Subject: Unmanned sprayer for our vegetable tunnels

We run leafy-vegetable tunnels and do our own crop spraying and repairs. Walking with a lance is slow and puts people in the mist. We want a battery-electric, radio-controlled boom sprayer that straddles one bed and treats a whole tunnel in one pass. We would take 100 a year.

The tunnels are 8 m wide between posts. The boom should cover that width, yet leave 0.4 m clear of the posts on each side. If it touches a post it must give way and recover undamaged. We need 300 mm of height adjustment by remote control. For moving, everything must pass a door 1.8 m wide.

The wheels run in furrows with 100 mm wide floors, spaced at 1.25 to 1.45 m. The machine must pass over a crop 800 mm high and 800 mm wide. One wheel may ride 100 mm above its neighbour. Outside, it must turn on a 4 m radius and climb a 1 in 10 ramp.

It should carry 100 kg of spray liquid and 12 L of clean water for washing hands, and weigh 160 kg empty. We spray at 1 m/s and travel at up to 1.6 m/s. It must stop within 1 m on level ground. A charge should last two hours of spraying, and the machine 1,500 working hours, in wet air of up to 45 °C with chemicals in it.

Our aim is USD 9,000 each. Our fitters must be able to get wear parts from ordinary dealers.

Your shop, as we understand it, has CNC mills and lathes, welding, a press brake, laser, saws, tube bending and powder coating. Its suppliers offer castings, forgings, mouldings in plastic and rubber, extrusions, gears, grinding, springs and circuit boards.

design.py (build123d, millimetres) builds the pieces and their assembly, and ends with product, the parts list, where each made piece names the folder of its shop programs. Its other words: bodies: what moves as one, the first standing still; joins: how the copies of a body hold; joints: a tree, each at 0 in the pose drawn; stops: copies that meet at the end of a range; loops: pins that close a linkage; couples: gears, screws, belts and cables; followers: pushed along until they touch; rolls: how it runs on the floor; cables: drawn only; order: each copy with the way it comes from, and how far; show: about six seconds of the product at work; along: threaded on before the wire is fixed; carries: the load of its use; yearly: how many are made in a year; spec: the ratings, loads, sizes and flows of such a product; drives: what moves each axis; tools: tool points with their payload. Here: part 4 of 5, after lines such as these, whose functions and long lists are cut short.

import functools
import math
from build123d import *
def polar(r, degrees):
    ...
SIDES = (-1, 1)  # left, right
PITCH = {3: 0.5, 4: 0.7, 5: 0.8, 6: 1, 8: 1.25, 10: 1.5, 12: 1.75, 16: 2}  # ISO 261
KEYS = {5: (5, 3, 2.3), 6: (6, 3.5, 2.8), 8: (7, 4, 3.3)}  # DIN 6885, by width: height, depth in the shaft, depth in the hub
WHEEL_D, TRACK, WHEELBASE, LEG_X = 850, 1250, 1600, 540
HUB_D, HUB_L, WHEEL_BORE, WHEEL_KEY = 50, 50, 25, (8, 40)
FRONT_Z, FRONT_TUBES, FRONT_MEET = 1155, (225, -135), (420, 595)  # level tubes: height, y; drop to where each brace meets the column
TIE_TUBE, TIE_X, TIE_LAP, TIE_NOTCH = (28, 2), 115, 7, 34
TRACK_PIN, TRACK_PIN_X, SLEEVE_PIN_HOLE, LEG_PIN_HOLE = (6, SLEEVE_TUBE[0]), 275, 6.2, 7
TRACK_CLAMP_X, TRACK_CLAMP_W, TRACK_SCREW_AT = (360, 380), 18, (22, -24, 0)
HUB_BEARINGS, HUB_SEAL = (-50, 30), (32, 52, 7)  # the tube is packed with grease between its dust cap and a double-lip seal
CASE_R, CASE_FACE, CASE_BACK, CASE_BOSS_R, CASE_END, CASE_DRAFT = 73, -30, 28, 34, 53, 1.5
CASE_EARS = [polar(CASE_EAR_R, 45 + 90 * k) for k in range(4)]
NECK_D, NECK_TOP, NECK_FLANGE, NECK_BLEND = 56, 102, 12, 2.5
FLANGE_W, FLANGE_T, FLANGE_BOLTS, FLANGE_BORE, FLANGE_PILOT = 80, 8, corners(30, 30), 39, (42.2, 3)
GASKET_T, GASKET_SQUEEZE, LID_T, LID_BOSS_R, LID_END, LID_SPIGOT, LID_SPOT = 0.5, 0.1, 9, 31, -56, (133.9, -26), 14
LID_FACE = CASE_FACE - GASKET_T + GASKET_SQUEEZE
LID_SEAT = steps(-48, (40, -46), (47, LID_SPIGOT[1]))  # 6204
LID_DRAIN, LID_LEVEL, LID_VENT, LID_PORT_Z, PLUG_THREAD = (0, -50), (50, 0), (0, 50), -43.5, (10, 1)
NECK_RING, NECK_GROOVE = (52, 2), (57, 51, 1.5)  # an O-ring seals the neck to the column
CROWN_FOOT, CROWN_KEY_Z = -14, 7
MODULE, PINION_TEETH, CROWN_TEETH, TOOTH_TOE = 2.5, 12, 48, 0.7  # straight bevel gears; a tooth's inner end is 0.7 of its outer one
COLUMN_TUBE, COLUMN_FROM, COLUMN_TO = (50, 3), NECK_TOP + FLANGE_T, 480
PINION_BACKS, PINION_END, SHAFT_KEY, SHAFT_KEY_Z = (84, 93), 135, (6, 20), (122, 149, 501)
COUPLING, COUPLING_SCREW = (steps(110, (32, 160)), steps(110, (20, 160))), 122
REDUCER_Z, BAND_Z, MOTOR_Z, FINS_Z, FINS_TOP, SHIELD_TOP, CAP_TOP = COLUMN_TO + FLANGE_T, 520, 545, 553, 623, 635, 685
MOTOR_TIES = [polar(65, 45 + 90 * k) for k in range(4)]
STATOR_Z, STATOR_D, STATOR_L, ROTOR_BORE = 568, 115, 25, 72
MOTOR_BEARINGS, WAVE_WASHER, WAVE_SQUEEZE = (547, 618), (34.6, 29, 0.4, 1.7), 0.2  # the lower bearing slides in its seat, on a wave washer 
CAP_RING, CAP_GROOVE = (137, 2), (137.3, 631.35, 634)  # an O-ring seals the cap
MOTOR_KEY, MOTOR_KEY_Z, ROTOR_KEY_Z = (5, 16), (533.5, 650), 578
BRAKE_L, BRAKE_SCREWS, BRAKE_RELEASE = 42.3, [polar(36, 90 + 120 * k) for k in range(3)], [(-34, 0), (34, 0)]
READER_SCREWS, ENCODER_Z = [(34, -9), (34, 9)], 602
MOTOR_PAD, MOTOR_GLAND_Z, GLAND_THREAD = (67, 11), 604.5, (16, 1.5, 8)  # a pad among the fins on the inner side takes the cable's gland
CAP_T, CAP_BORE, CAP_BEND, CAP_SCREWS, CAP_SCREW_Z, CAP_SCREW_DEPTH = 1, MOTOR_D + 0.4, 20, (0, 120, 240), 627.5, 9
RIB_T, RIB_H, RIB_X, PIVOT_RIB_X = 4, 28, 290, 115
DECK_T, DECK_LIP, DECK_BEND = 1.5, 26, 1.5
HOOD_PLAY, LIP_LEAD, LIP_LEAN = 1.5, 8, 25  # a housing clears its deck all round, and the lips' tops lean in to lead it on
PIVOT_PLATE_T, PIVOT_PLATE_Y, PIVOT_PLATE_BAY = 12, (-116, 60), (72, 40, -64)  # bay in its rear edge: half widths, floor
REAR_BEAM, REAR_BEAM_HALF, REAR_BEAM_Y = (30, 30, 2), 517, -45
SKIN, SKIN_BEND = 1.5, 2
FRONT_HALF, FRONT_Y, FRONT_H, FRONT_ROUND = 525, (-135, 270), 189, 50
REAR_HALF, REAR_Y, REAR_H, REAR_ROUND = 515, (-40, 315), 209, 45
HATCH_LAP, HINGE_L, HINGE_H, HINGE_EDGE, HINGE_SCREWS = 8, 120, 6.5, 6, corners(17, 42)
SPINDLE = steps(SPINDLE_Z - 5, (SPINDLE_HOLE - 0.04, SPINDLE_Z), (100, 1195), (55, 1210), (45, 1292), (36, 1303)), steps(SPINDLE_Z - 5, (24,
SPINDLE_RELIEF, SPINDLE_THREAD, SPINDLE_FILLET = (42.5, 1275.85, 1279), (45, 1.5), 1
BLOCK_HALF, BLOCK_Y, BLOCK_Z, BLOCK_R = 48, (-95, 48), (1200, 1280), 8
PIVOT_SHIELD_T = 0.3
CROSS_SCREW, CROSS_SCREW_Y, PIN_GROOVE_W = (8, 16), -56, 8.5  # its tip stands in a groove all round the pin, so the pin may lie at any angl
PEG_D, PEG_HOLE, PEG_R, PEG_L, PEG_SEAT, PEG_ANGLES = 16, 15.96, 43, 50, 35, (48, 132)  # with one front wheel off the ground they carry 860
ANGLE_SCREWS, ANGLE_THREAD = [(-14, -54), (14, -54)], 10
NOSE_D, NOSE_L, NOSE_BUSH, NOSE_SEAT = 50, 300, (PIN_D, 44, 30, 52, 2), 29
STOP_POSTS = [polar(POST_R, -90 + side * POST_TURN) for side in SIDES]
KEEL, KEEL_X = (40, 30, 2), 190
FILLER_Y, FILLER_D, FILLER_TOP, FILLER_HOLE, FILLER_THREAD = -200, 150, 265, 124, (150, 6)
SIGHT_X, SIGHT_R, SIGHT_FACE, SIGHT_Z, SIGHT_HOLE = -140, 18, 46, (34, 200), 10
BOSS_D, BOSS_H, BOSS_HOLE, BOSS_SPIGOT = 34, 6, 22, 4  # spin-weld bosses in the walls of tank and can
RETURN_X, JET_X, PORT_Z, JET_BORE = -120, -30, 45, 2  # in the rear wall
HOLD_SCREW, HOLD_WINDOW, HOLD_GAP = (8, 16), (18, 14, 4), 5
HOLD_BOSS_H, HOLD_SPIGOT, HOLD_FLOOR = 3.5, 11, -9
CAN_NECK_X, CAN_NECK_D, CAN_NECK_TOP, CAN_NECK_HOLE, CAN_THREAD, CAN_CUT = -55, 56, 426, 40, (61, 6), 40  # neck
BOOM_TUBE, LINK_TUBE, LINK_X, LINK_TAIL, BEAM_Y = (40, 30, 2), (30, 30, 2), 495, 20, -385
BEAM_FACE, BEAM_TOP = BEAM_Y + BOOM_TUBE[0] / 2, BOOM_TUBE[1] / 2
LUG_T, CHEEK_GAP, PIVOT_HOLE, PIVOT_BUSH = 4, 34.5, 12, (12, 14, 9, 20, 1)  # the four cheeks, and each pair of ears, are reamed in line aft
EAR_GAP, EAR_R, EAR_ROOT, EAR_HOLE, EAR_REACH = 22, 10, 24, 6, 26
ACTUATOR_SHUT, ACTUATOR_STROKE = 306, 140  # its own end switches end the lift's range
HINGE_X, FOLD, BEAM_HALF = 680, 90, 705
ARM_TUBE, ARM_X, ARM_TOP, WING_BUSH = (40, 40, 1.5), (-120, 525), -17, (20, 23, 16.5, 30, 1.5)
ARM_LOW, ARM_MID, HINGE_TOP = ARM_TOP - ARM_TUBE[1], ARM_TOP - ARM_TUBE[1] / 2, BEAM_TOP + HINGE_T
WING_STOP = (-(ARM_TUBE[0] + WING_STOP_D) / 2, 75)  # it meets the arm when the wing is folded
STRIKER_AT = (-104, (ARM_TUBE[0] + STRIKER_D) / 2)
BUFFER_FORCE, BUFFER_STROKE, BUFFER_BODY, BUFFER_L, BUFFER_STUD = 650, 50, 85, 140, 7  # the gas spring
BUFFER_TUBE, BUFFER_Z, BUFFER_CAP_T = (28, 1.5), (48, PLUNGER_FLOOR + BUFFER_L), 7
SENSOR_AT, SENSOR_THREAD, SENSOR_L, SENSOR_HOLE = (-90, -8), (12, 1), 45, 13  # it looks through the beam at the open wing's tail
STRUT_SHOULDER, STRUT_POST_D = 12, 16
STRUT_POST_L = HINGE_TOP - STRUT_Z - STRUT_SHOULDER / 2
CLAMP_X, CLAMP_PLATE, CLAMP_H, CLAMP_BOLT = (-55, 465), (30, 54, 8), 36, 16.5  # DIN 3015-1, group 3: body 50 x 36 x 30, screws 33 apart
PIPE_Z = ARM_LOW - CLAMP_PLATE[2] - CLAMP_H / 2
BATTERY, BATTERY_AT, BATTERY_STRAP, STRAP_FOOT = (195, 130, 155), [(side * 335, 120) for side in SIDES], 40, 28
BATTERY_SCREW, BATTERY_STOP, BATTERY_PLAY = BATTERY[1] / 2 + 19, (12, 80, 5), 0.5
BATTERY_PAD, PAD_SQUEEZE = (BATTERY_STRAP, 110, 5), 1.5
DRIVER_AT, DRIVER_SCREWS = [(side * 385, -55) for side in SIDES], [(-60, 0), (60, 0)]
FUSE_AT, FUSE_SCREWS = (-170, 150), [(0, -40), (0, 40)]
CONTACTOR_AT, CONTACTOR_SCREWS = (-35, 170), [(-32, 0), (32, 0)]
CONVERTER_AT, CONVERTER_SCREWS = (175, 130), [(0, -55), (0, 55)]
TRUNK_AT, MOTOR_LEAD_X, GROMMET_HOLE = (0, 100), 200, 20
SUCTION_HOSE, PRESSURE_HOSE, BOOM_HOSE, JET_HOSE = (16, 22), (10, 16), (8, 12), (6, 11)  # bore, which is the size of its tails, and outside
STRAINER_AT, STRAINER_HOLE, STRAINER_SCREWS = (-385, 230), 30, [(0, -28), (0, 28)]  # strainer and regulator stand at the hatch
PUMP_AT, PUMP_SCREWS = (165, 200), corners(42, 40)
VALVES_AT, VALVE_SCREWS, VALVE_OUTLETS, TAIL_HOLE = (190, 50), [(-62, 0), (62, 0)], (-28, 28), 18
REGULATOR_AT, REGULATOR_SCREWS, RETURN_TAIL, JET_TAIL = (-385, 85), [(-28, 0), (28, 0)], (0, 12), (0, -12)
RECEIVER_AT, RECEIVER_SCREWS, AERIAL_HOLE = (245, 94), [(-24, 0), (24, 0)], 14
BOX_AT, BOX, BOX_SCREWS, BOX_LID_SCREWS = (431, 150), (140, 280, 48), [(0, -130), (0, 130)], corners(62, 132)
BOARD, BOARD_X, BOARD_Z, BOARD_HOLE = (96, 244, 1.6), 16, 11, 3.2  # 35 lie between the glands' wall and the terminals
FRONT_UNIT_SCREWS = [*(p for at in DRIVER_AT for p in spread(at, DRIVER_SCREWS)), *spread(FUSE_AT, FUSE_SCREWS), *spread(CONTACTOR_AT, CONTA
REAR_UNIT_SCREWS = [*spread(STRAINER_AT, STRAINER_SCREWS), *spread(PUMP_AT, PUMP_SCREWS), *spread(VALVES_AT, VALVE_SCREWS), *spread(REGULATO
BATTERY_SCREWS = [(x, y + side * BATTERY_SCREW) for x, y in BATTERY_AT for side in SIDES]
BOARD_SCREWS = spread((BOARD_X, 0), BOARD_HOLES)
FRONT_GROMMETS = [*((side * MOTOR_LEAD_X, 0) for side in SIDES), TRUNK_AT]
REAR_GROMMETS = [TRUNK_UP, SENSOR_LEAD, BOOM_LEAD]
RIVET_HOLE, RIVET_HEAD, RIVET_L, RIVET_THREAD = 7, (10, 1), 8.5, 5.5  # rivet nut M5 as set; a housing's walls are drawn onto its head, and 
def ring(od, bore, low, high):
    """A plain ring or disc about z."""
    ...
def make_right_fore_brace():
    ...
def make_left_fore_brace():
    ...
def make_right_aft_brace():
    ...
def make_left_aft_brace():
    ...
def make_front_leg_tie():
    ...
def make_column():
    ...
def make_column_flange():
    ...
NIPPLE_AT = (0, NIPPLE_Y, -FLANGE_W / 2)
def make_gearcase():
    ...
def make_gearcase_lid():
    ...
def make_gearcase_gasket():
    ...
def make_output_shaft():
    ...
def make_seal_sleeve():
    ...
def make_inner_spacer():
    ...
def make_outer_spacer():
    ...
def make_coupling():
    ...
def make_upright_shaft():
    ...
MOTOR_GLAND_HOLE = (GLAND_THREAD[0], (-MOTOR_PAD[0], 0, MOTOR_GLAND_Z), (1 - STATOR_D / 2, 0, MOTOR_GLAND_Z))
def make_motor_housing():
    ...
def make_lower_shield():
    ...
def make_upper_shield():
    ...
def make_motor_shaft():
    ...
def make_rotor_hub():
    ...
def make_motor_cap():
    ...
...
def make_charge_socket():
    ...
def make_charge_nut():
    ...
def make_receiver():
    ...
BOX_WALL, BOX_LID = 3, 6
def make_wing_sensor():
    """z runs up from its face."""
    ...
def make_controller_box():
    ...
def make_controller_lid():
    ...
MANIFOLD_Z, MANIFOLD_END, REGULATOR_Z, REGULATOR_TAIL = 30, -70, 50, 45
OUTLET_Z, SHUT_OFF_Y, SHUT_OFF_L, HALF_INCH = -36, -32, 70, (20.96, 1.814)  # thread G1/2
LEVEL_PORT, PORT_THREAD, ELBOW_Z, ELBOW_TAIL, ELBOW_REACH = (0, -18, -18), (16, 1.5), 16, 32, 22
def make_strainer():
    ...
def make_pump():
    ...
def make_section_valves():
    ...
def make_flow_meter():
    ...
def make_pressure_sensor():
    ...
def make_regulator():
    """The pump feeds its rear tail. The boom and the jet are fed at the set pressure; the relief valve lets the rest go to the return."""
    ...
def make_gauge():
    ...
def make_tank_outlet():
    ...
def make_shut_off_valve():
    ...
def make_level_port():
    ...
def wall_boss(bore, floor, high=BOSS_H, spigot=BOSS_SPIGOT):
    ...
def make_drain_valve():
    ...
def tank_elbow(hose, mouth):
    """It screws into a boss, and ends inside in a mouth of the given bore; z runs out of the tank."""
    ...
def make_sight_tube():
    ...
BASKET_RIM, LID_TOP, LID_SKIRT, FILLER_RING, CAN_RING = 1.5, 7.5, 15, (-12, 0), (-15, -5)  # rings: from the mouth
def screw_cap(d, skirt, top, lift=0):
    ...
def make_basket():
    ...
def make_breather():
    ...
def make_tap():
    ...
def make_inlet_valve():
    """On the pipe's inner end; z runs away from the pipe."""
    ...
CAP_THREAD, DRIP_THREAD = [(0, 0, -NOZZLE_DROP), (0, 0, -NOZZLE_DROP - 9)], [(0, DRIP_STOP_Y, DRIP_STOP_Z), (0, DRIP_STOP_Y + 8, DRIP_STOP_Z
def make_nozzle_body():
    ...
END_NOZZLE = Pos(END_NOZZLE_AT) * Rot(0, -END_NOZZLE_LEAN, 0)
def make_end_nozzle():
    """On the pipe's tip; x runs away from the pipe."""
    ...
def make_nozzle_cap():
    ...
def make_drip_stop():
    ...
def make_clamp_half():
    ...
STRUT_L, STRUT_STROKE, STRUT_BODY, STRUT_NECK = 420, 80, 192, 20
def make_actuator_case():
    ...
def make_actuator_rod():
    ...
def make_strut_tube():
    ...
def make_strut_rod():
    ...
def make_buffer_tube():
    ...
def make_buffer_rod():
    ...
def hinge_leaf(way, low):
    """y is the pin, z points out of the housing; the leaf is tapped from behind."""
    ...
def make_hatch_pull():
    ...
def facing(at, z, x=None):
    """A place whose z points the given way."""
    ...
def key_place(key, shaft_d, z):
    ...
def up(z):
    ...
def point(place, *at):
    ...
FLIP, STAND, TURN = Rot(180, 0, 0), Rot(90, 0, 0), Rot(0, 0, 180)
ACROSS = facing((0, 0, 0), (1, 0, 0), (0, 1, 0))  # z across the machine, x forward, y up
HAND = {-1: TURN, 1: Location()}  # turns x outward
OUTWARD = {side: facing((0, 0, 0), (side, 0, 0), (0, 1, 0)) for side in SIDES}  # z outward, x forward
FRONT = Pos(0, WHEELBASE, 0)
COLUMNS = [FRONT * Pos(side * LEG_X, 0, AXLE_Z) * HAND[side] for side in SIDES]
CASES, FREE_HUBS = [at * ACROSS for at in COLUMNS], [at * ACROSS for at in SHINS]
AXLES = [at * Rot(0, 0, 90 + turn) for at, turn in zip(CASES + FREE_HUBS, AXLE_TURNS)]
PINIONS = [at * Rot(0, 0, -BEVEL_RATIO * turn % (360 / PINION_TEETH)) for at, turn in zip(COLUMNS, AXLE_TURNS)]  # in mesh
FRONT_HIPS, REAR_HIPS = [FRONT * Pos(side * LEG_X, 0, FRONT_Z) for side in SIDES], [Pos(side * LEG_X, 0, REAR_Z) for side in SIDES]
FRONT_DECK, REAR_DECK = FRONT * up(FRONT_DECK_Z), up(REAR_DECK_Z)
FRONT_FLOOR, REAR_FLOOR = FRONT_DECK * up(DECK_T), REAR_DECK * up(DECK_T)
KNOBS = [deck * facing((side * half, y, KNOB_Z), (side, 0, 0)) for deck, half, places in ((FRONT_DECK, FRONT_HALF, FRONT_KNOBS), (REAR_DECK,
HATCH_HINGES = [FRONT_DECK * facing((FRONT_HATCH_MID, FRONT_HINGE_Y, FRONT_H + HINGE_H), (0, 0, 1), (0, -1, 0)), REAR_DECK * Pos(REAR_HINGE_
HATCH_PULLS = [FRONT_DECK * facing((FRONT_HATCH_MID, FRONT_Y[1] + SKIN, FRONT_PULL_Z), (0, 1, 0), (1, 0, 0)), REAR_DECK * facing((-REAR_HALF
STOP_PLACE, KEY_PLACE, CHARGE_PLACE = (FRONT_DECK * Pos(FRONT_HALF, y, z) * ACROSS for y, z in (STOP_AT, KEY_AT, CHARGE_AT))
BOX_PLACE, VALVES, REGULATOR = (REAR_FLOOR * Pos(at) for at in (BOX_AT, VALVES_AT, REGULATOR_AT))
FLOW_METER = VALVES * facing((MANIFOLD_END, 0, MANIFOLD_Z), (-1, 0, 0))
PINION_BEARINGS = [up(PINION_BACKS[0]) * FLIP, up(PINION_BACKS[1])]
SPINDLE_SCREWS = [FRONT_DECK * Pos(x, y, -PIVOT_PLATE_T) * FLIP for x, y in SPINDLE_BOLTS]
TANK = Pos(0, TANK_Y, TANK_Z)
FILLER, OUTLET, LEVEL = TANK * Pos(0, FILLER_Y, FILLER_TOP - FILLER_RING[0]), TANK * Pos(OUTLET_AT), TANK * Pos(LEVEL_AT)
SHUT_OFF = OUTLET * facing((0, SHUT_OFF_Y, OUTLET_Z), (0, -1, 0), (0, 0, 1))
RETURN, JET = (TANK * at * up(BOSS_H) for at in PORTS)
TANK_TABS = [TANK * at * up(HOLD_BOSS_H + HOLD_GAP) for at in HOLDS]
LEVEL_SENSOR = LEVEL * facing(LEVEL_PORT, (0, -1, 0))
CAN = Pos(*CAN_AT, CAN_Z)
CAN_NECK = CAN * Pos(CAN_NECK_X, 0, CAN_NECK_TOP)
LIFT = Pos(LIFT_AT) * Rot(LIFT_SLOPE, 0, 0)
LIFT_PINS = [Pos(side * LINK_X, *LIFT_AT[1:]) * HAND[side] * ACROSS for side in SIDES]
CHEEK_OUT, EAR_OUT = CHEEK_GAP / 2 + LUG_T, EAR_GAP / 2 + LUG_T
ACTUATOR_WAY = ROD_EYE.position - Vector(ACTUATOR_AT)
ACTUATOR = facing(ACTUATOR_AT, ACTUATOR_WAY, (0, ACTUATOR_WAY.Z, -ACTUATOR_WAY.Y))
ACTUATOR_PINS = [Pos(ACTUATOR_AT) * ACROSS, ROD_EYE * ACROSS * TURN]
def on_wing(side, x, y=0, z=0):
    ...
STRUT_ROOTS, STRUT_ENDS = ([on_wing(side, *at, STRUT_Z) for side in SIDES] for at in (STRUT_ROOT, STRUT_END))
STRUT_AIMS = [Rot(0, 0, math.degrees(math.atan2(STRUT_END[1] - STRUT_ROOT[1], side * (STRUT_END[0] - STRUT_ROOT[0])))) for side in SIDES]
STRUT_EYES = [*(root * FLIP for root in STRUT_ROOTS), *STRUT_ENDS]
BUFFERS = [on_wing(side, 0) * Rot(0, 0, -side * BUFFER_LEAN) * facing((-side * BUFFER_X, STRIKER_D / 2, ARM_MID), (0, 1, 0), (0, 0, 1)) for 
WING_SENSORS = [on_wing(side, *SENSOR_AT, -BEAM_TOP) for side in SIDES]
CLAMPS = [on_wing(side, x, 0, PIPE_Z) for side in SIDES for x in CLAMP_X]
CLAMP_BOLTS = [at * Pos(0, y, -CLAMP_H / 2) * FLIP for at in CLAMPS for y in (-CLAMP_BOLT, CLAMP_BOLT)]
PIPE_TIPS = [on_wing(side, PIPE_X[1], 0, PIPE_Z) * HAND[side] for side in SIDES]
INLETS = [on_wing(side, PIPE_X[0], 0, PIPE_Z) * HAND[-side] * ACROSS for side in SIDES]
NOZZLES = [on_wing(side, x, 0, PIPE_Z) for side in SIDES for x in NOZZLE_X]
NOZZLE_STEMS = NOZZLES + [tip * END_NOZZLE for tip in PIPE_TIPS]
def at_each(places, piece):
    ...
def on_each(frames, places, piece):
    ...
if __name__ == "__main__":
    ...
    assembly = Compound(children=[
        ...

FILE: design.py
        *at_each([FRONT * Pos(x, y, BLOCK_Z[1] + ANGLE_READER_H) for x, y in ANGLE_SCREWS], socket_screw(4, 30)),  # Angle reader screw
        # ---- Front axle
        *at_each([FRONT * Pos(side * (x + RIB_T / 2) - RIB_T / 2, FRONT_TUBES[1], FRONT_Z) * ACROSS for x in (PIVOT_RIB_X, RIB_X) for side in SIDES], make_front_rib()),  # Front rib
        FRONT_DECK * up(-PIVOT_PLATE_T) * make_pivot_plate(),  # Pivot plate-1
        *at_each([FRONT_DECK * Pos(x, y, -PIVOT_PLATE_T) for x, y in STOP_POSTS], make_stop_post()),  # Stop post
        FRONT_DECK * make_front_deck(),  # Front deck-1
        *at_each([FRONT_FLOOR * Pos(x + side * ((BATTERY[0] + BATTERY_STOP[0]) / 2 + BATTERY_PLAY), y) for x, y in BATTERY_AT for side in SIDES], make_battery_stop()),  # Battery stop
        FRONT * make_spindle(),  # Spindle-1
        *at_each(SPINDLE_SCREWS, washer(8)),  # Spindle washer
        *on_each(SPINDLE_SCREWS, [up(WASHER[8][2])], socket_screw(8, 25)),  # Spindle screw
        FRONT * up(BLOCK_Z[1]) * make_pivot_shield(),  # Pivot shield-1
        FRONT * up(BLOCK_Z[1] + PIVOT_SHIELD_T) * make_spindle_nut(),  # Spindle nut-1
        FRONT * up(SPINDLE[0][-1][1]) * ring(70, SPINDLE[0][-1][0], 0, 10),  # Angle ring-1
        *at_each([FRONT_DECK * up(-PIVOT_PLATE_T) * FLIP, FRONT * up(SPINDLE[0][-1][2])], make_cable_bush()),  # Cable bush
        # ---- Front legs
        FRONT_HIPS[0] * make_left_fore_brace(),  # Left fore brace-1
        FRONT_HIPS[1] * make_right_fore_brace(),  # Right fore brace-1
        FRONT_HIPS[0] * make_left_aft_brace(),  # Left aft brace-1
        FRONT_HIPS[1] * make_right_aft_brace(),  # Right aft brace-1
        *at_each([FRONT * Pos(side * (LEG_X - TIE_X), FRONT_TUBES[0], FRONT_Z) * STAND for side in SIDES], make_front_leg_tie()),  # Front leg tie
        *at_each(COLUMNS, make_column()),  # Column
        *on_each(COLUMNS, [up(COLUMN_FROM) * FLIP, up(COLUMN_TO)], make_column_flange()),  # Column flange
        *on_each(COLUMNS, [Pos(x, y, z) * turn for z, turn in ((COLUMN_FROM, Location()), (COLUMN_TO, FLIP)) for x, y in FLANGE_BOLTS], socket_screw(8, 20)),  # Flange screw
        # ---- Gearcases
        *at_each(CASES, make_gearcase()),  # Gearcase
        *on_each(CASES, [up(LID_FACE)], make_gearcase_gasket()),  # Gearcase gasket
        *at_each(CASES, make_gearcase_lid()),  # Gearcase lid
        *on_each(CASES, [Pos(x, y, LID_FACE - LID_T) * FLIP for x, y in CASE_EARS], socket_screw(6, 20)),  # Gearcase screw
        *on_each(CASES, [Pos(*at, LID_PORT_Z) * FLIP for at in (LID_DRAIN, LID_LEVEL)], make_gearcase_plug()),  # Gearcase plug
        *on_each(CASES, [Pos(*LID_VENT, LID_PORT_Z) * FLIP], make_gearcase_vent()),  # Gearcase vent
        *on_each(CASES, [Pos(NIPPLE_AT) * FLIP], make_grease_nipple()),  # Grease nipple
        *on_each(COLUMNS, [up(NECK_TOP - NECK_GROOVE[2] / 2)], o_ring(*NECK_RING)),  # Neck O-ring
        *on_each(CASES, [up(CASE_BACK)], bearing_ring(B6205, True)),  # Output bearing outer
        *on_each(CASES, [up(CASE_BACK)], bearing_ring(B6205, False)),  # Output bearing inner
        *on_each(CASES, [up(LID_SEAT[1][1])], bearing_ring(B6204, True)),  # Lid bearing outer
        *on_each(CASES, [up(LID_SEAT[1][1])], bearing_ring(B6204, False)),  # Lid bearing inner
        *on_each(CASES, [up(CASE_END - 1) * FLIP], shaft_seal(30, 47, 7)),  # Output seal
        *at_each(AXLES[:2], make_output_shaft()),  # Output shaft
        *at_each(AXLES[:2], make_seal_sleeve()),  # Seal sleeve
        *at_each(AXLES[:2], make_crown_wheel()),  # Crown wheel
        *on_each(AXLES[:2], [key_place(WHEEL_KEY, WHEEL_BORE, CROWN_KEY_Z)], parallel_key(WHEEL_KEY)),  # Crown key
        *at_each(PINIONS, make_bevel_pinion()),  # Bevel pinion
        *on_each(COLUMNS, PINION_BEARINGS, make_pinion_cup()),  # Pinion cup
        *on_each(COLUMNS, PINION_BEARINGS, make_pinion_cone()),  # Pinion cone
        *at_each(COLUMNS, make_inner_spacer()),  # Inner spacer
        *at_each(COLUMNS, make_outer_spacer()),  # Outer spacer
        *on_each(PINIONS, [up(CLIP_Z)], make_circlip()),  # Pinion circlip
        *at_each(PINIONS, make_coupling()),  # Coupling
        *on_each(PINIONS, [facing((-COUPLING[0][0][0] / 2, 0, COUPLING_SCREW), (-1, 0, 0))], set_screw(6, 6)),  # Coupling screw
        *at_each(PINIONS, make_upright_shaft()),  # Upright shaft
        *on_each(PINIONS, [key_place(SHAFT_KEY, 20, z) for z in SHAFT_KEY_Z], parallel_key(SHAFT_KEY)),  # Shaft key
        # ---- Motors
        *at_each(COLUMNS, make_reducer_case()),  # Reducer case
        *at_each(COLUMNS, make_reducer_ring()),  # Reducer ring
        *at_each(PINIONS, make_reducer_carrier()),  # Reducer carrier
        *at_each(COLUMNS, make_reducer_sun()),  # Reducer sun
        *at_each(COLUMNS, make_lower_shield()),  # Lower shield
        *at_each(COLUMNS, make_motor_housing()),  # Motor housing
        *at_each(COLUMNS, make_upper_shield()),  # Upper shield
        *on_each(COLUMNS, [Pos(x, y, SHIELD_TOP) for x, y in MOTOR_TIES], socket_screw(5, 130)),  # Tie screw
        *on_each(COLUMNS, [up(STATOR_Z)], make_stator()),  # Stator
        *on_each(COLUMNS, [up(STATOR_Z)], make_windings()),  # Windings
        *on_each(COLUMNS, [up(STATOR_Z)], make_rotor()),  # Rotor
        *at_each(COLUMNS, make_rotor_hub()),  # Rotor hub
        *at_each(COLUMNS, make_motor_shaft()),  # Motor shaft
        *on_each(COLUMNS, [key_place(MOTOR_KEY, 14, z) for z in MOTOR_KEY_Z], parallel_key(MOTOR_KEY)),  # Motor key
        *on_each(COLUMNS, [key_place(SHAFT_KEY, 20, ROTOR_KEY_Z)], parallel_key(SHAFT_KEY)),  # Rotor key
        *on_each(COLUMNS, [up(z) for z in MOTOR_BEARINGS], bearing_ring(B6202, True)),  # Motor bearing outer
        *on_each(COLUMNS, [up(z) for z in MOTOR_BEARINGS], bearing_ring(B6202, False)),  # Motor bearing inner
        *on_each(COLUMNS, [up(MOTOR_BEARINGS[0] - WAVE_WASHER[3])], make_wave_washer()),  # Wave washer
        *on_each(COLUMNS, [up(ENCODER_Z + 2)], ring(51, 20, 0, 10)),  # Encoder ring
        *on_each(COLUMNS, [up(ENCODER_Z)], make_encoder_reader()),  # Encoder reader
        *on_each(COLUMNS, [Pos(x, y, ENCODER_Z) * FLIP for x, y in READER_SCREWS], socket_screw(3, 30)),  # Encoder screw
        *on_each(COLUMNS, [up(SHIELD_TOP)], make_brake()),  # Brake
        *on_each(COLUMNS, [up(SHIELD_TOP)], make_brake_disc()),  # Brake disc
        *on_each(COLUMNS, [Pos(x, y, SHIELD_TOP + BRAKE_L) for x, y in BRAKE_SCREWS], socket_screw(4, 50)),  # Brake screw
        *on_each(COLUMNS, [up(CAP_TOP - CAP_T) * FLIP], make_motor_cap()),  # Motor cap
        *on_each(COLUMNS, [facing((*polar(CAP_BORE / 2 + CAP_T, a), CAP_SCREW_Z), polar(1, a)) for a in CAP_SCREWS], button_screw(4, 8)),  # Cap screw
        *on_each(COLUMNS, [up(sum(CAP_GROOVE[1:]) / 2)], o_ring(*CAP_RING)),  # Cap O-ring
        *on_each(COLUMNS, [facing(MOTOR_GLAND_HOLE[1], (-1, 0, 0))], make_cable_gland()),  # Motor gland
        # ---- On the front deck
        *at_each([FRONT_FLOOR * Pos(at) for at in BATTERY_AT], make_battery()),  # Battery
        *at_each([FRONT_FLOOR * Pos(at) * Rot(0, 0, 90) for at in BATTERY_AT], make_battery_strap()),  # Battery strap
        *at_each([FRONT_FLOOR * Pos(*at, BATTERY[2] - PAD_SQUEEZE) for at in BATTERY_AT], slab(*BATTERY_PAD[:2], 0, BATTERY_PAD[2])),  # Battery pad
        *at_each([FRONT_FLOOR * Pos(x, y, DECK_T) for x, y in BATTERY_SCREWS], button_screw(5, 6)),  # Strap screw
        *at_each([FRONT_DECK * Pos(at) * FLIP for at in BATTERY_SCREWS], make_clinch_nut()),  # Clinch nut
        *on_each(KNOBS, [up(-SKIN - HOOD_PLAY)], make_rivet_nut()),  # Rivet nut
        *at_each([FRONT_FLOOR * Pos(at) for at in DRIVER_AT], make_motor_driver()),  # Motor driver
        FRONT_FLOOR * Pos(FUSE_AT) * make_fuse_holder(),  # Fuse holder-1
        FRONT_FLOOR * Pos(CONTACTOR_AT) * make_contactor(),  # Contactor-1
        FRONT_FLOOR * Pos(CONVERTER_AT) * make_converter(),  # Converter-1
        *at_each([FRONT_DECK * Pos(at) * FLIP for at in FRONT_UNIT_SCREWS], button_screw(5, 8)),  # Front deck screw
        *at_each([*(FRONT_FLOOR * Pos(at) for at in FRONT_GROMMETS), *(REAR_FLOOR * Pos(at) for at in REAR_GROMMETS)], grommet(GROMMET_HOLE, 15, DECK_T)),  # Deck grommet
        # ---- On the rear deck
        REAR_FLOOR * Pos(STRAINER_AT) * make_strainer(),  # Strainer-1
        REAR_FLOOR * Pos(PUMP_AT) * make_pump(),  # Pump-1
        VALVES * make_section_valves(),  # Section valves-1
        FLOW_METER * make_flow_meter(),  # Flow meter-1
        VALVES * up(MANIFOLD_Z + 16) * make_pressure_sensor(),  # Pressure sensor-1
        REGULATOR * make_regulator(),  # Regulator-1
        REGULATOR * facing((-20, 0, REGULATOR_Z), (-1, 0, 0)) * make_gauge(),  # Gauge-1
        REAR_FLOOR * Pos(RECEIVER_AT) * make_receiver(),  # Receiver-1
        BOX_PLACE * make_controller_box(),  # Controller box-1
        BOX_PLACE * Pos(BOARD_X, 0, BOARD_Z) * make_controller_board(),  # Controller board-1
        *at_each([BOX_PLACE * Pos(x, y, BOARD_Z + BOARD[2]) for x, y in BOARD_SCREWS], socket_screw(3, 8)),  # Board screw
        BOX_PLACE * up(BOX[2]) * make_controller_lid(),  # Controller lid-1
        *at_each([BOX_PLACE * Pos(x, y, BOX[2] + BOX_LID) for x, y in BOX_LID_SCREWS], socket_screw(4, 16)),  # Controller lid screw
        *at_each([REAR_DECK * Pos(at) * FLIP for at in REAR_UNIT_SCREWS], button_screw(5, 8)),  # Rear deck screw
        # ---- Tank and can
        TANK * make_tank(),  # Tank-1
        FILLER * make_basket(),  # Filler basket-1
        FILLER * ring(FILLER_THREAD[0], FILLER_HOLE, *FILLER_RING),  # Filler ring-1
        FILLER * screw_cap(FILLER_THREAD[0], LID_SKIRT, LID_TOP, BASKET_RIM),  # Tank lid-1
        FILLER * up(LID_TOP) * make_breather(),  # Breather-1
        TANK * Pos(SIGHT_X, SIGHT_Y) * make_sight_tube(),  # Sight tube-1
        OUTLET * make_tank_outlet(),  # Tank outlet-1
        OUTLET * up(-54) * make_drain_valve(),  # Drain valve-1
        SHUT_OFF * make_shut_off_valve(),  # Shut-off valve-1
        LEVEL * make_level_port(),  # Level port-1
        LEVEL_SENSOR * make_pressure_sensor(),  # Level sensor-1
        *at_each([*(TANK * at for at in PORTS), CAN * TAP_PORT], wall_boss(PORT_THREAD[0], -BOSS_SPIGOT)),  # Port boss
        RETURN * tank_elbow(PRESSURE_HOSE, 8),  # Return elbow-1
        JET * tank_elbow(JET_HOSE, JET_BORE),  # Stirring jet-1
        *on_each([TANK], HOLDS, wall_boss(6, HOLD_FLOOR, HOLD_BOSS_H, HOLD_SPIGOT)),  # Screw boss

        *on_each(TANK_TABS, [up(HOLD_SCREW[1] - HOLD_GAP)], shoulder_screw(*HOLD_SCREW)),  # Tank screw
        CAN * make_water_can(),  # Water can-1
        CAN_NECK * ring(CAN_THREAD[0], CAN_NECK_D, *CAN_RING),  # Can ring-1
        CAN_NECK * screw_cap(CAN_THREAD[0], LID_SKIRT, 5),  # Can cap-1
        CAN * TAP_PORT * up(BOSS_H) * make_tap(),  # Tap-1
        # ---- Housings
        FRONT_DECK * make_front_hood(),  # Front hood-1
        FRONT_DECK * Pos(-FRONT_HALF, 0) * ACROSS * make_front_hood_left_end(),  # Front hood left end-1
        FRONT_DECK * Pos(FRONT_HALF - SKIN, 0) * ACROSS * make_front_hood_right_end(),  # Front hood right end-1
        FRONT_DECK * make_front_hatch(),  # Front hatch-1
        STOP_PLACE * make_stop_button(),  # Stop button-1
        STOP_PLACE * make_contact_block(),  # Stop contacts-1
        KEY_PLACE * make_key_switch(),  # Key switch-1
        KEY_PLACE * make_contact_block(),  # Key contacts-1
        CHARGE_PLACE * make_charge_socket(),  # Charge socket-1
        CHARGE_PLACE * make_charge_nut(),  # Charge nut-1
        REAR_DECK * make_rear_hood(),  # Rear hood-1
        *at_each([REAR_DECK * Pos(0, y) * STAND for y in (REAR_Y[1], REAR_Y[0] + SKIN)], make_rear_hood_side()),  # Rear hood side
        REAR_DECK * make_rear_hatch(),  # Rear hatch-1
        *at_each(HATCH_HINGES, hinge_leaf(1, -HINGE_H)),  # Hinge fixed leaf
        *at_each(HATCH_HINGES, hinge_leaf(-1, SKIN - HINGE_H)),  # Hinge moving leaf
        *on_each(HATCH_HINGES, [Pos(x, y, -HINGE_H - SKIN) * FLIP for x, y in HINGE_SCREWS if x > 0], button_screw(4, 6)),  # Hinge screw
        *on_each(HATCH_HINGES, [Pos(x, y, -HINGE_H) * FLIP for x, y in HINGE_SCREWS if x < 0], button_screw(4, 6)),  # Hatch screw
        *at_each(HATCH_PULLS, make_hatch_pull()),  # Hatch pull
        *at_each(KNOBS, make_knurled_screw()),  # Hood screw
        # ---- Lift frame
        *at_each([LIFT * Pos(side * LINK_X, 0) * STAND for side in SIDES], make_boom_link()),  # Boom link
        *at_each([LIFT * Pos(side * LINK_X, LINK_TAIL) * STAND * FLIP for side in SIDES], tube_plug(LINK_TUBE, 8)),  # Link plug
        LIFT * Pos(0, BEAM_Y) * ACROSS * make_boom_beam(),  # Boom beam-1
        *at_each([LIFT * Pos(side * BEAM_HALF, BEAM_Y) * HAND[side] * ACROSS for side in SIDES], tube_plug(BOOM_TUBE)),  # Beam plug
        *on_each(ACTUATOR_PINS[1:], [up(-EAR_OUT), up(EAR_GAP / 2)], make_boom_ear()),  # Boom ear
        *on_each(LIFT_PINS, [FLIP * up(LINK_TUBE[0] / 2), up(LINK_TUBE[0] / 2)], flanged_bush(PIVOT_BUSH)),  # Link bush
        *on_each(LIFT_PINS, [up(CHEEK_OUT)], washer(12)),  # Link head washer
        *on_each(LIFT_PINS, [up(CHEEK_OUT + WASHER[12][2])], shoulder_screw(12, 45)),  # Link pin
        *on_each(LIFT_PINS, [FLIP * up(CHEEK_OUT)], washer(10)),  # Link washer
        *on_each(LIFT_PINS, [FLIP * up(CHEEK_OUT + WASHER[10][2])], lock_nut(10)),  # Link nut
        ACTUATOR * make_actuator_case(),  # Actuator case-1
        ACTUATOR * up(ACTUATOR_WAY.length - ACTUATOR_SHUT) * make_actuator_rod(),  # Actuator rod-1
        *on_each(ACTUATOR_PINS, [up(EAR_OUT)], shoulder_screw(6, 30)),  # Actuator pin
        *on_each(ACTUATOR_PINS, [FLIP * up(EAR_OUT)], washer(5)),  # Actuator washer
        *on_each(ACTUATOR_PINS, [FLIP * up(EAR_OUT + WASHER[5][2])], lock_nut(5)),  # Actuator nut
        *at_each([on_wing(side, 0) for side in SIDES], make_beam_boss()),  # Beam boss
        *at_each([on_wing(-1, 0, 0, HINGE_TOP) * Rot(0, 180, 0), on_wing(1, 0, 0, BEAM_TOP)], make_hinge_plate()),  # Hinge plate
        *at_each([on_wing(side, *WING_STOP, BEAM_TOP) for side in SIDES], make_wing_stop()),  # Wing stop
        *at_each([on_wing(side, *WING_STOP, HINGE_TOP) for side in SIDES], socket_screw(8, 20)),  # Wing stop screw
        *on_each(BUFFERS, [facing((0, -LUG_T / 2, 0), (0, 1, 0), (0, 0, 1))], make_buffer_web()),  # Buffer web
        *at_each(BUFFERS, make_buffer_sleeve()),  # Buffer sleeve
        *on_each(BUFFERS, [up(BUFFER_Z[1])], make_buffer_cap()),  # Buffer cap
        *at_each(BUFFERS, make_buffer_tube()),  # Buffer tube
        *at_each(BUFFERS, make_buffer_rod()),  # Buffer rod
        *at_each(BUFFERS, make_plunger()),  # Plunger
        *at_each(WING_SENSORS, make_wing_sensor()),  # Wing sensor
        *at_each([on_wing(side, 0) for side in SIDES], make_wing_pin()),  # Wing pin
        *at_each([on_wing(side, 0, 0, HINGE_TOP) for side in SIDES], washer(12)),  # Wing washer
        *at_each([on_wing(side, 0, 0, HINGE_TOP + WASHER[12][2]) for side in SIDES], lock_nut(12)),  # Wing nut
        # ---- Wings
        *at_each([on_wing(side, 0, 0, ARM_MID) * OUTWARD[side] for side in SIDES], make_wing_arm()),  # Wing arm
        *at_each([on_wing(side, x, 0, ARM_MID) * OUTWARD[side * end] for side in SIDES for end, x in zip(SIDES, ARM_X)], tube_plug(ARM_TUBE)),  # Arm plug
        *at_each([on_wing(side, *STRIKER_AT, ARM_MID) for side in SIDES], make_striker()),  # Striker
        *at_each([on_wing(side, 0) for side in SIDES], make_arm_boss()),  # Arm boss
        *at_each([at for side in SIDES for at in (on_wing(side, 0, 0, ARM_TOP), on_wing(side, 0, 0, ARM_LOW) * FLIP)], flanged_bush(WING_BUSH)),  # Wing bush
        *at_each([end * up(-STRUT_SHOULDER / 2 - STRUT_POST_L) for end in STRUT_ENDS], make_strut_tab()),  # Strut tab
        *at_each([at * aim for at, aim in zip(STRUT_ROOTS, STRUT_AIMS)], make_strut_tube()),  # Gas spring tube
        *at_each([at * aim * Pos(-STRUT_L, 0) for at, aim in zip(STRUT_ENDS, STRUT_AIMS)], make_strut_rod()),  # Gas spring rod
        *on_each(STRUT_EYES, [up(-STRUT_SHOULDER / 2)], make_strut_post()),  # Strut post
        *on_each(STRUT_EYES, [up(STRUT_SHOULDER / 2)], shoulder_screw(8, STRUT_SHOULDER)),  # Strut pin
        *on_each(CLAMPS, [up(CLAMP_H / 2)], make_clamp_plate()),  # Clamp plate
        *on_each(CLAMPS, [Location(), FLIP], make_clamp_half()),  # Clamp half
        *at_each(CLAMP_BOLTS, washer(6)),  # Clamp washer
        *on_each(CLAMP_BOLTS, [up(WASHER[6][2])], socket_screw(6, 45)),  # Clamp screw
        *at_each([on_wing(side, 0, 0, PIPE_Z) * HAND[side] for side in SIDES], make_spray_pipe()),  # Spray pipe
        *at_each(INLETS, make_inlet_valve()),  # Inlet valve
        *at_each(NOZZLES, make_nozzle_body()),  # Nozzle body
        *at_each(PIPE_TIPS, make_end_nozzle()),  # End nozzle
        *at_each(NOZZLES, make_nozzle_cap()),  # Nozzle cap
        *at_each([tip * END_NOZZLE for tip in PIPE_TIPS], make_nozzle_cap()),  # End nozzle cap
        *at_each(NOZZLE_STEMS, make_drip_stop()),  # Drip stop
    ])


# ================================================================ The product: pieces

STEEL, FRAME_STEEL, SHAFT_STEEL, TOUGH_STEEL = "mild steel S235", "structural steel S355", "steel C45", "alloy steel 42CrMo4"
STAINLESS, BAR_ALLOY, SHEET_ALLOY = "stainless steel 304", "aluminium 6061-T6", "aluminium 5052-H32"
BLUE, WHITE, BLACK, DARK, GREEN = "#1d3a8c paint", "#f1f1ec paint", "#1c1e20 paint", "#1a1b1c plastic", "#1d8f78 plastic"


def made(material, finish, *names, **more):
    return {name: {"folder": name.lower().replace(" ", "_"), "material": material, "finish": finish, **more} for name in names}


def standard(name, *names, **more):
    return {piece: {"bought": name, **more} for piece in names}


def unit(name, material, finish, grams, *threads):
    return {"bought": name, "material": material, "finish": finish, "grams": grams, **({"threads": list(threads)} if threads else {})}


def thread(male, d, start, end, pitch=None):
    return {"male": male, "d": d, "pitch": pitch or PITCH[d], "from": list(start), "to": list(end)}


def holes(d, places, low, high):
    return [thread(False, d, (x, y, low), (x, y, high)) for x, y in places]


def feet(screws):
    return holes(5, screws, 0, FOOT_T)


def stem_threads(place):
    return [thread(True, 16, *(point(place, *end) for end in ends)) for ends in (CAP_THREAD, DRIP_THREAD)]


def neck_thread(male, size, span):
    return thread(male, size[0], *((0, 0, z) for z in span), size[1])


def bearing(number, name):
    return standard(f"BEARING {number}", f"{name} outer", f"{name} inner")


def key(size):
    return unit(f"parallel key DIN6885 A {size[0]} x {KEYS[size[0]][0]} x {size[1]}, steel C45", SHAFT_STEEL, "steel", round(size[0] * KEYS[size[0]][0] * size[1] * 0.0075, 1))


def bush(size, grams):
    return unit(f"flanged plain bush {size[0]} x {size[1]} x {size[2]}, flange {size[3]}, plastic", "acetal (POM)", "dark grey plastic", grams)


def plug(size, finish):
    return unit(f"push-in end plug for box tube {size[0]} x {size[1]} x {size[2]}, low head", "LDPE", finish, 7)


def shoulder(d, length, grams):
    size, tail = SHOULDER[d][3:]
    return unit(f"socket shoulder screw, shoulder {d} f9 x {length}, thread M{size}, class 12.9", "alloy steel 12.9", "blackened steel", grams, thread(True, size, (0, 0, -length), (0, 0, -length - tail)))


BEVEL = f"straight bevel gear pair {PINION_TEETH}:{CROWN_TEETH}, module {MODULE}, case-hardened"
PLANETARY = "two-stage planetary reducer 9:1, frame 120, hollow output 20, 110 N m peak"
MOTOR = "frameless torque motor 115 x 25, bore 72, 4.3 N m"
BRAKE = "spring-applied holding brake 4 N m, 24 V 20 W, flange 87, with two release screws"
ENCODER = "magnetic ring encoder 51 x 20, 5 V, 4096 counts with commutation tracks"
ANGLE = "absolute magnetic ring encoder 70 x 36, 5 V, 0.5-4.5 V out, IP67"
TAPER, SMALL_TAPER = "taper roller bearing 32009, 45 x 75 x 20", "taper roller bearing 32004, 20 x 42 x 15"
LINEAR = f"electric linear actuator 24 V, 1500 N, 6 mm/s, stroke {ACTUATOR_STROKE}, with end switches and 10 kohm potentiometer, IP65"
STRUT = f"gas spring with eyes 8/18, stroke {STRUT_STROKE}, length {STRUT_L}, 400 N, damped to 50 mm/s over its whole stroke, in any position"
BUFFER = f"stainless gas spring with studs M6, 8/18, stroke {BUFFER_STROKE}, length {BUFFER_L}, {BUFFER_FORCE} N, damped to 50 mm/s over its whole stroke, in any position"
BOX_NAME = "sealed enclosure 280 x 140 x 54 with nine cable glands M16, with inserts for one or two leads, IP65"
HINGE = "torque hinge 120 x 54, 1.2 N m, tapped M4 from behind"
STOP = "mushroom emergency stop 40 for a 22 hole, latching, 2 NC contacts, 60 V 3 A"
KEY_SWITCH = "key selector switch 22 mm, off-on, 2 NO contacts, 60 V 3 A"
SOCKET_NAME = "charging socket for a 22 hole, 2 shrouded poles, 60 V 15 A, with cap and nut"
LID = "tank lid 150 with breather"
PANEL_BODY, PANEL_NUT = thread(True, 22, (0, 0, -13), (0, 0, -0.5), 1.5), thread(False, 22, (0, 0, -15), (0, 0, -SKIN), 1.5)
PORT_END = thread(True, PORT_THREAD[0], (0, 0, 0), (0, 0, -10), PORT_THREAD[1])

PIECES = {
    **made(FRAME_STEEL, BLUE, "Rail", "Cradle strap", "Keel", "Front post", "Rear post", "Cross beam", "Nose", "Rock plate", "Stay", "Sleeve", "Deck foot", "Rear rib", "Rear beam", "Boom cheek", "Cheek web", "Actuator tab"),
    **made(FRAME_STEEL, BLUE, "Thigh", "Left rear brace", "Right rear brace", "Rear leg tie", "Shin", "Hub tube"),
    **made(FRAME_STEEL, BLUE, "Front rib", "Pivot plate", "Stop post", "Battery stop", "Left fore brace", "Right fore brace", "Left aft brace", "Right aft brace", "Front leg tie", "Column", "Column flange"),
    **made(STEEL, BLUE, "Side plate", "Rear deck", "Front deck"),
    **made(FRAME_STEEL, BLUE, "Frame ear", "Deck bearer"),
    **made(FRAME_STEEL, WHITE, "Boom ear"),
    **made(FRAME_STEEL, WHITE, "Boom link", "Boom beam", "Beam boss", "Hinge plate", "Wing stop", "Wing arm", "Arm boss", "Strut tab", "Strut post", "Clamp plate"),
    **made(FRAME_STEEL, BLACK, "Rim", "Spoke", "Wheel hub", "Wheel web"),
    **made(STEEL, "zinc steel", "Battery strap"),
    **made(SHAFT_STEEL, "blackened steel", "Stub axle"),
    **made(SHAFT_STEEL, "zinc steel", "End washer"),
    **made(SHAFT_STEEL, "steel", "Hub spacer", "Inner spacer", "Outer spacer", "Coupling", "Upright shaft", "Motor shaft"),
    **made(TOUGH_STEEL, "steel", "Rocking pin", "Spindle"),
    **made(TOUGH_STEEL, "blackened steel", "Output shaft"),
    **made(TOUGH_STEEL, "zinc steel", "Wing pin"),
    **made(SHAFT_STEEL, "ground steel", "Seal sleeve"),
    **made(STAINLESS, "stainless steel", "Spray pipe"),
    **made("rubber NR", "#2b2925 rubber", "Tyre"),
    **made("aluminium A356", "aluminium", "Gearcase", "Gearcase lid"),
    **made("rubber NBR", "black rubber", "Gearcase gasket"),
    **made(BAR_ALLOY, "aluminium", "Pivot block", "Lower shield", "Upper shield", "Rotor hub"),
    **made("aluminium 6063-T6", "aluminium", "Motor housing"),
    **made("steel DC01", BLACK, "Motor cap"),
    **made(SHEET_ALLOY, WHITE, "Front hood", "Front hood left end", "Front hood right end", "Front hatch", "Rear hood", "Rear hood side", "Rear hatch"),
    **made(SHEET_ALLOY, "#b9c9b4 paint", "Name plate"),
    **made("HDPE", "#3a5cad plastic", "Tank"),
    **made("HDPE", "#e4e7dd plastic", "Water can"),
    **made("FR4", "green", "Controller board"),
    **made(FRAME_STEEL, BLUE, "Upper diagonal", "Lower diagonal", "Cheek cap", "Tank tab"),
    **made(FRAME_STEEL, WHITE, "Striker", "Buffer web"),
    **made(STAINLESS, WHITE, "Buffer sleeve", "Buffer cap"),
    **made("acetal (POM)", "white plastic", "Plunger"),
    **bearing(6205, "Hub bearing"), **bearing(6205, "Output bearing"), **bearing(6204, "Lid bearing"), **bearing(6202, "Motor bearing"),
    **standard("ISO4017 M10x25", "End bolt"),
    **standard("ISO7040 M16", "Axle nut"),
    **standard("ISO7089 M12", "Wing washer", "Link head washer"), **standard("ISO7040 M12", "Wing nut"),
    **standard("ISO7089 M10", "Link washer"), **standard("ISO7040 M10", "Link nut"),
    **standard("ISO7089 M5", "Actuator washer"), **standard("ISO7040 M5", "Actuator nut"),
    **standard("ISO7089 M6", "Clamp washer"), **standard("ISO4762 M6x45", "Clamp screw", "Track screw"),
    **standard("ISO4026 M{}x{}".format(*CROSS_SCREW), "Cross screw"), **standard("ISO7089 M8", "Spindle washer"), **standard("ISO4762 M8x25", "Spindle screw"), **standard("ISO4762 M8x20", "Flange screw", "Wing stop screw"), **standard("ISO4762 M6x20", "Gearcase screw"),
    **standard("ISO4762 M4x50", "Brake screw"), **standard("ISO4762 M4x30", "Angle reader screw"),
    **standard("ISO4762 M4x16", "Controller lid screw"), **standard("ISO4762 M3x30", "Encoder screw"), **standard("ISO4762 M3x8", "Board screw"),
    **standard("ISO7380 M5x6", "Strap screw"), **standard("ISO7380 M5x8", "Front deck screw", "Rear deck screw"), **standard("ISO7380 M4x8", "Cap screw"), **standard("ISO7380 M4x6", "Hinge screw", "Hatch screw"),
    **standard("ISO4026 M6x6", "Coupling screw"), **standard("CLINCH M5", "Clinch nut"), **standard("ORING {}x{}".format(*CAP_RING), "Cap O-ring"), **standard("ORING {}x{}".format(*NECK_RING), "Neck O-ring"),
    "Grease nipple": unit("grease nipple M6, DIN 71412 A, straight", "steel", "zinc steel", 3.1, thread(True, 6, (0, 0, 0), (0, 0, -5.5))),
    "Gearcase plug": unit("taper screw plug DIN906 M10x1, steel, hexagon socket 5", STEEL, "zinc steel", 3.9, thread(True, PLUG_THREAD[0], (0, 0, 0), (0, 0, -8), PLUG_THREAD[1])),
    "Gearcase vent": unit("filler plug M10 x 1 with relief vent, opens at 0.1 bar", STEEL, "zinc steel", 9, thread(True, PLUG_THREAD[0], (0, 0, 0), (0, 0, -7), PLUG_THREAD[1])),
    "Hood screw": unit(f"knurled thumb screw M5 x {KNOB_THREAD}, flat head 20 x 4, with locking patch", "steel", "blackened steel", 11, thread(True, 5, (0, 0, 0), (0, 0, -KNOB_THREAD))),
    "Rivet nut": unit("rivet nut M5 x 13 with a flat head of 10 x 1, set in 1.5 sheet", "zinc steel", "zinc steel", 2, thread(False, 5, (0, 0, RIVET_THREAD - RIVET_L), (0, 0, -RIVET_L))),
    "Rocking peg": unit(f"hardened dowel pin {PEG_D} m6 x {PEG_L}, steel, ISO 8734", "bearing steel 100Cr6", "ground steel", 79),
    "Track clamp": unit(f"hinge-bolt band clamp 39-43 x {TRACK_CLAMP_W}, for a screw M6 at 10 N m", STAINLESS, "blackened steel", 46, thread(False, 6, (-16, TRACK_SCREW_AT[1], 0), (-4, TRACK_SCREW_AT[1], 0))),
    "Track pin": unit("detent pin {} x {} with ring, stainless, 17 kN double shear".format(*TRACK_PIN), STAINLESS, "stainless steel", 13.6),
    "Wave washer": {**unit("wave spring washer for bearing 6202, 34.6 x 29 x 0.4, free height 3.8, 60 N", "spring steel", "steel", 0.9), "flexible": True},
    "Motor gland": unit("cable gland M16 x 1.5 for cable of 5 to 10, IP68", "PA6", DARK, 7, thread(True, GLAND_THREAD[0], (0, 0, 0), (0, 0, -GLAND_THREAD[2]), GLAND_THREAD[1])),
    "Pivot shield": unit("sheet-metal sealing ring for bearing 32009, 0.3 thick", "steel", "zinc steel", 7),
    "Lock washer": unit("wedge-locking washer pair M10, 10.7 x 16.6 x 2.5", "spring steel", "zinc steel", 2.4),
    "Battery pad": unit("self-adhesive EPDM foam pad 110 x 40 x 5", "foam", "black rubber", 3),
    "Tie screw": unit("motor through-bolt M5 x 130, socket head, class 8.8", "steel", "zinc steel", 22, thread(True, 5, (0, 0, -108), (0, 0, -130))),
    "Axle washer": unit("hardened heavy washer 16.1 x 32 x 6", "spring steel", "steel", 28),
    "Link pin": shoulder(12, 45, 64), "Actuator pin": shoulder(6, 30, 10.4), "Strut pin": shoulder(8, STRUT_SHOULDER, 11.9), "Tank screw": shoulder(*HOLD_SCREW, 13.5),
    "Wheel key": key(WHEEL_KEY), "Crown key": key(WHEEL_KEY), "Shaft key": key(SHAFT_KEY), "Rotor key": key(SHAFT_KEY), "Motor key": key(MOTOR_KEY),
    "Pinion circlip": unit("external retaining ring for a 20 shaft, 1.2 thick", "spring steel", "blackened steel", 1.3),
    "Spindle nut": unit("self-locking bearing nut KM9, M45 x 1.5", "steel", "steel", 119, thread(False, SPINDLE_THREAD[0], (0, 0, 0), (0, 0, 10), SPINDLE_THREAD[1])),
    "Nose bush": bush(NOSE_BUSH, 10), "Link bush": bush(PIVOT_BUSH, 0.8), "Wing bush": bush(WING_BUSH, 3),
    "Rear beam plug": plug(REAR_BEAM, DARK), "Keel plug": plug(KEEL, DARK), "Link plug": plug(LINK_TUBE, "white plastic"), "Beam plug": plug(BOOM_TUBE, "white plastic"), "Arm plug": plug(ARM_TUBE, "white plastic"),
    "Dust cap": unit("hub dust cap for a 52 bore, rubber", "TPE", "#1d3a8c rubber", 11),
    "Cable bush": unit("flanged cable bush 24 x 16 x 25, rubber", "rubber EPDM", "black rubber", 9),
    "Pivot seal": unit("rotary shaft seal 55 x 75 x 8, type A, nbr", "rubber NBR", "black rubber", 27),
    "Output seal": unit("rotary shaft seal 30 x 47 x 7, type A, nbr", "rubber NBR", "black rubber", 13),
    "Hub seal": unit("rotary shaft seal {} x {} x {}, type AS, nbr".format(*HUB_SEAL), "rubber NBR", "black rubber", 16),
    "Deck grommet": {**unit("push-in grommet, hole 20, bore 15, sheet 1.5", "rubber", "black rubber", 1.9), "flexible": True},
    "Pivot cup": unit(TAPER, "bearing steel 100Cr6", "ground steel", 115), "Pivot cone": unit(TAPER, "bearing steel 100Cr6", "ground steel", 225),
    "Pinion cup": unit(SMALL_TAPER, "bearing steel 100Cr6", "ground steel", 34), "Pinion cone": unit(SMALL_TAPER, "bearing steel 100Cr6", "ground steel", 64),
    "Angle ring": unit(ANGLE, "aluminium with a magnet track", "aluminium", 85), "Angle reader": unit(ANGLE, "PBT-GF30", DARK, 35),
    "Crown wheel": unit(BEVEL, "case-hardening steel 16MnCr5", "steel", 980), "Bevel pinion": unit(BEVEL, "case-hardening steel 16MnCr5", "steel", 270),
    "Reducer case": unit(PLANETARY, "aluminium", "aluminium", 430, *holes(5, MOTOR_TIES, BAND_Z - 17, BAND_Z), *holes(8, FLANGE_BOLTS, REDUCER_Z, REDUCER_Z + 14)),
    "Reducer ring": unit(PLANETARY, TOUGH_STEEL, "blackened steel", 480), "Reducer carrier": unit(PLANETARY, TOUGH_STEEL, "steel", 720), "Reducer sun": unit(PLANETARY, "case-hardening steel 16MnCr5", "steel", 240),
    "Stator": unit(MOTOR, "laminated silicon steel", "steel", 548.6), "Windings": unit(MOTOR, "copper, potted", "copper", 370), "Rotor": unit(MOTOR, "steel ring with neodymium magnets", "nickel", 367),
    "Encoder ring": unit(ENCODER, "steel with a magnet track", "steel", 70), "Encoder reader": unit(ENCODER, "PBT-GF30", DARK, 14),
    "Brake": unit(BRAKE, "steel and copper", "zinc steel", 1000), "Brake disc": unit(BRAKE, "aluminium with friction linings", "dark grey plastic", 80),
    "Battery": unit("LiFePO4 battery 25.6 V 30 Ah, with protection board and thermistor, 60 A, sealed, with pole caps, IP65", "ABS", DARK, 5900),
    "Motor driver": unit("brushless servo driver 20-80 V, 25 A, 50 A peak, with CAN, encoder input, and a 24 V safe-torque-off input that feeds its brake output, sealed sockets, IP65", "aluminium", "#24262a paint", 520, *feet(DRIVER_SCREWS)),
    "Fuse holder": unit("sealed fuse holder with strip fuse 60 A, and blade fuses 15 A and 2 A, 80 V, IP65", "PBT-GF30", DARK, 190, *feet(FUSE_SCREWS)),
    "Contactor": unit("sealed contactor 100 A 80 V, coil 48 V 2 W, with pre-charge resistor, return diode and terminal cover, IP65", "PBT-GF30", DARK, 460, *feet(CONTACTOR_SCREWS)),
    "Converter": unit("potted DC converter 36-75 V to 24 V, 12 A, with fused input and a second output fused at 3 A, IP67", "aluminium", "aluminium", 480, *feet(CONVERTER_SCREWS)),
    "Stop button": unit(STOP, "PA6", "red plastic", 32, PANEL_BODY), "Stop contacts": unit(STOP, "PA6", DARK, 35, PANEL_NUT),
    "Key switch": unit(KEY_SWITCH, "zinc", "chrome", 55, PANEL_BODY), "Key contacts": unit(KEY_SWITCH, "PA6", DARK, 28, PANEL_NUT),
    "Charge socket": unit(SOCKET_NAME, "PA6", DARK, 24, PANEL_BODY), "Charge nut": unit(SOCKET_NAME, "PA6", DARK, 2, thread(False, 22, (0, 0, -SKIN - 5), (0, 0, -SKIN), 1.5)),
    "Receiver": unit("radio receiver 2.4 GHz, 5 V, serial output, with aerial", "ABS", DARK, 45, *feet(RECEIVER_SCREWS)),
    "Controller box": unit(BOX_NAME, "PC", "light grey plastic", 380, *feet(BOX_SCREWS), *holes(3, BOARD_SCREWS, 2, BOARD_Z), *holes(4, BOX_LID_SCREWS, BOX[2] - 14, BOX[2])),
    "Controller lid": unit(BOX_NAME, "PC", "light grey plastic", 170),
    "Wing sensor": unit("inductive proximity sensor M12 x 1 with lock nut, flush, range 4, 24 V PNP, IP67", "brass CW617N", "nickel", 28, thread(True, SENSOR_THREAD[0], (0, 0, 0), (0, 0, SENSOR_L), SENSOR_THREAD[1])),
    "Strainer": unit("suction strainer 50 mesh, hose tails 16", "PP-GF30", DARK, 210, *feet(STRAINER_SCREWS)),
    "Pump": unit("diaphragm pump 24 V 150 W, 15 L/min, 4 bar, with pressure switch, hose tails 16 in and 10 out", "steel and PP", "#24262a paint", 2700, *feet(PUMP_SCREWS)),
    "Section valves": unit("manifold with two solenoid valves 24 V 8 W, normally closed, 10 bar, hose tails 8", "PA6-GF30", DARK, 520, *feet(VALVE_SCREWS), thread(False, 16, (MANIFOLD_END, 0, MANIFOLD_Z), (MANIFOLD_END + 12, 0, MANIFOLD_Z), 1.5), thread(False, 10, (0, 0, MANIFOLD_Z + 6), (0, 0, MANIFOLD_Z + 16), 1)),
    "Flow meter": unit("turbine flow meter 1-25 L/min, 5 V, pulse output, hose tail 10", "PA6-GF30", DARK, 45, thread(True, 16, (0, 0, 0), (0, 0, -10), 1.5)),
    "Pressure sensor": unit("pressure sensor 0-10 bar, 5 V, 0.5-4.5 V out", "stainless steel 316", "stainless steel", 55, thread(True, 10, (0, 0, 0), (0, 0, -8), 1)),
    "Level sensor": unit("hydrostatic level sensor 0-50 mbar, 5 V, 0.5-4.5 V out", "stainless steel 316", "stainless steel", 55, thread(True, 10, (0, 0, 0), (0, 0, -8), 1)),
    "Regulator": unit("relief regulator 1-5 bar, 20 L/min; hose tails 10 for pump, boom and return, 6 for the jet", "PP-GF30", DARK, 190, *feet(REGULATOR_SCREWS), thread(False, 10, (-20, 0, REGULATOR_Z), (-10, 0, REGULATOR_Z), 1)),
    "Gauge": unit("pressure gauge 50, back entry, 0-6 bar, glycerine filled", STAINLESS, "stainless steel", 110, thread(True, 10, (0, 0, 0), (0, 0, -8), 1)),
    "Filler basket": unit("filler basket 120, 18 mesh", "PP", DARK, 70),
    "Filler ring": unit("spin-weld threaded neck ring for a 150 lid", "HDPE", DARK, 60, neck_thread(True, FILLER_THREAD, FILLER_RING)),
    "Tank lid": unit(LID, "PP", DARK, 190, neck_thread(False, FILLER_THREAD, FILLER_RING)), "Breather": unit(LID, "PP", "white plastic", 14),
    "Sight tube": unit("sight tube 14 x 180 with two weld-in elbows, translucent", "HDPE", "#dfe3da plastic", 20),
    "Tank outlet": unit("spin-weld tank outlet 24, with ports G1/2 and M16 x 1.5", "HDPE", DARK, 60, thread(False, 16, (0, 0, -54), (0, 0, -44), 1.5), thread(False, HALF_INCH[0], (0, SHUT_OFF_Y, OUTLET_Z), (0, SHUT_OFF_Y + 14, OUTLET_Z), HALF_INCH[1])),
    "Shut-off valve": unit("ball valve G1/2, bore 12, with hose tail 16", "PP-GF30", DARK, 55, thread(True, HALF_INCH[0], (0, 0, 0), (0, 0, -12), HALF_INCH[1])),
    "Level port": unit("spin-weld elbow 16 with port M10 x 1", "HDPE", DARK, 12, thread(False, 10, LEVEL_PORT, Vector(LEVEL_PORT) + (0, 10, 0), 1)),
    "Port boss": unit("spin-weld boss 22 with thread M16 x 1.5", "HDPE", DARK, 5, thread(False, PORT_THREAD[0], (0, 0, -BOSS_SPIGOT), (0, 0, BOSS_H), PORT_THREAD[1])),
    "Screw boss": unit("spin-weld boss 22 with a blind brass insert M6", "HDPE", "#3a5cad plastic", 10, thread(False, 6, (0, 0, HOLD_FLOOR), (0, 0, HOLD_BOSS_H))),
    "Return elbow": unit("screw-in elbow M16 x 1.5, bore 8, hose tail 10", "PP", DARK, 8, PORT_END),
    "Drain valve": unit("mini ball valve M16 x 1.5, bore 8", "brass CW617N", "brass", 90, thread(True, 16, (0, 0, 0), (0, 0, 9), 1.5)),
    "Stirring jet": unit(f"screw-in agitator jet M16 x 1.5, bore {JET_BORE}, hose tail 6; 3.7 L/min at 3 bar", "PP", DARK, 8, PORT_END),
    "Can ring": unit("spin-weld threaded neck ring, DIN 61", "HDPE", "white plastic", 6, neck_thread(True, CAN_THREAD, CAN_RING)),
    "Can cap": unit("vented can cap, DIN 61", "HDPE", "white plastic", 26, neck_thread(False, CAN_THREAD, CAN_RING)),
    "Tap": unit("screw-in can tap M16 x 1.5", "HDPE", "#b3261e plastic", 16, PORT_END),
    "Hinge fixed leaf": unit(HINGE, "zinc", WHITE, 110, *holes(4, [p for p in HINGE_SCREWS if p[0] > 0], -HINGE_H, 0)),
    "Hinge moving leaf": unit(HINGE, "zinc", WHITE, 90, *holes(4, [p for p in HINGE_SCREWS if p[0] < 0], SKIN - HINGE_H, 0)),
    "Hatch pull": unit("snap-in pocket pull 98 x 38", "ABS", "#e9e6d4 plastic", 13),
    "Actuator case": unit(LINEAR, "aluminium and zinc", "aluminium", 822), "Actuator rod": unit(LINEAR, "stainless steel", "chrome", 398),
    "Gas spring tube": unit(STRUT, STEEL, "black paint", 133), "Gas spring rod": unit(STRUT, "steel C35", "chrome", 125),
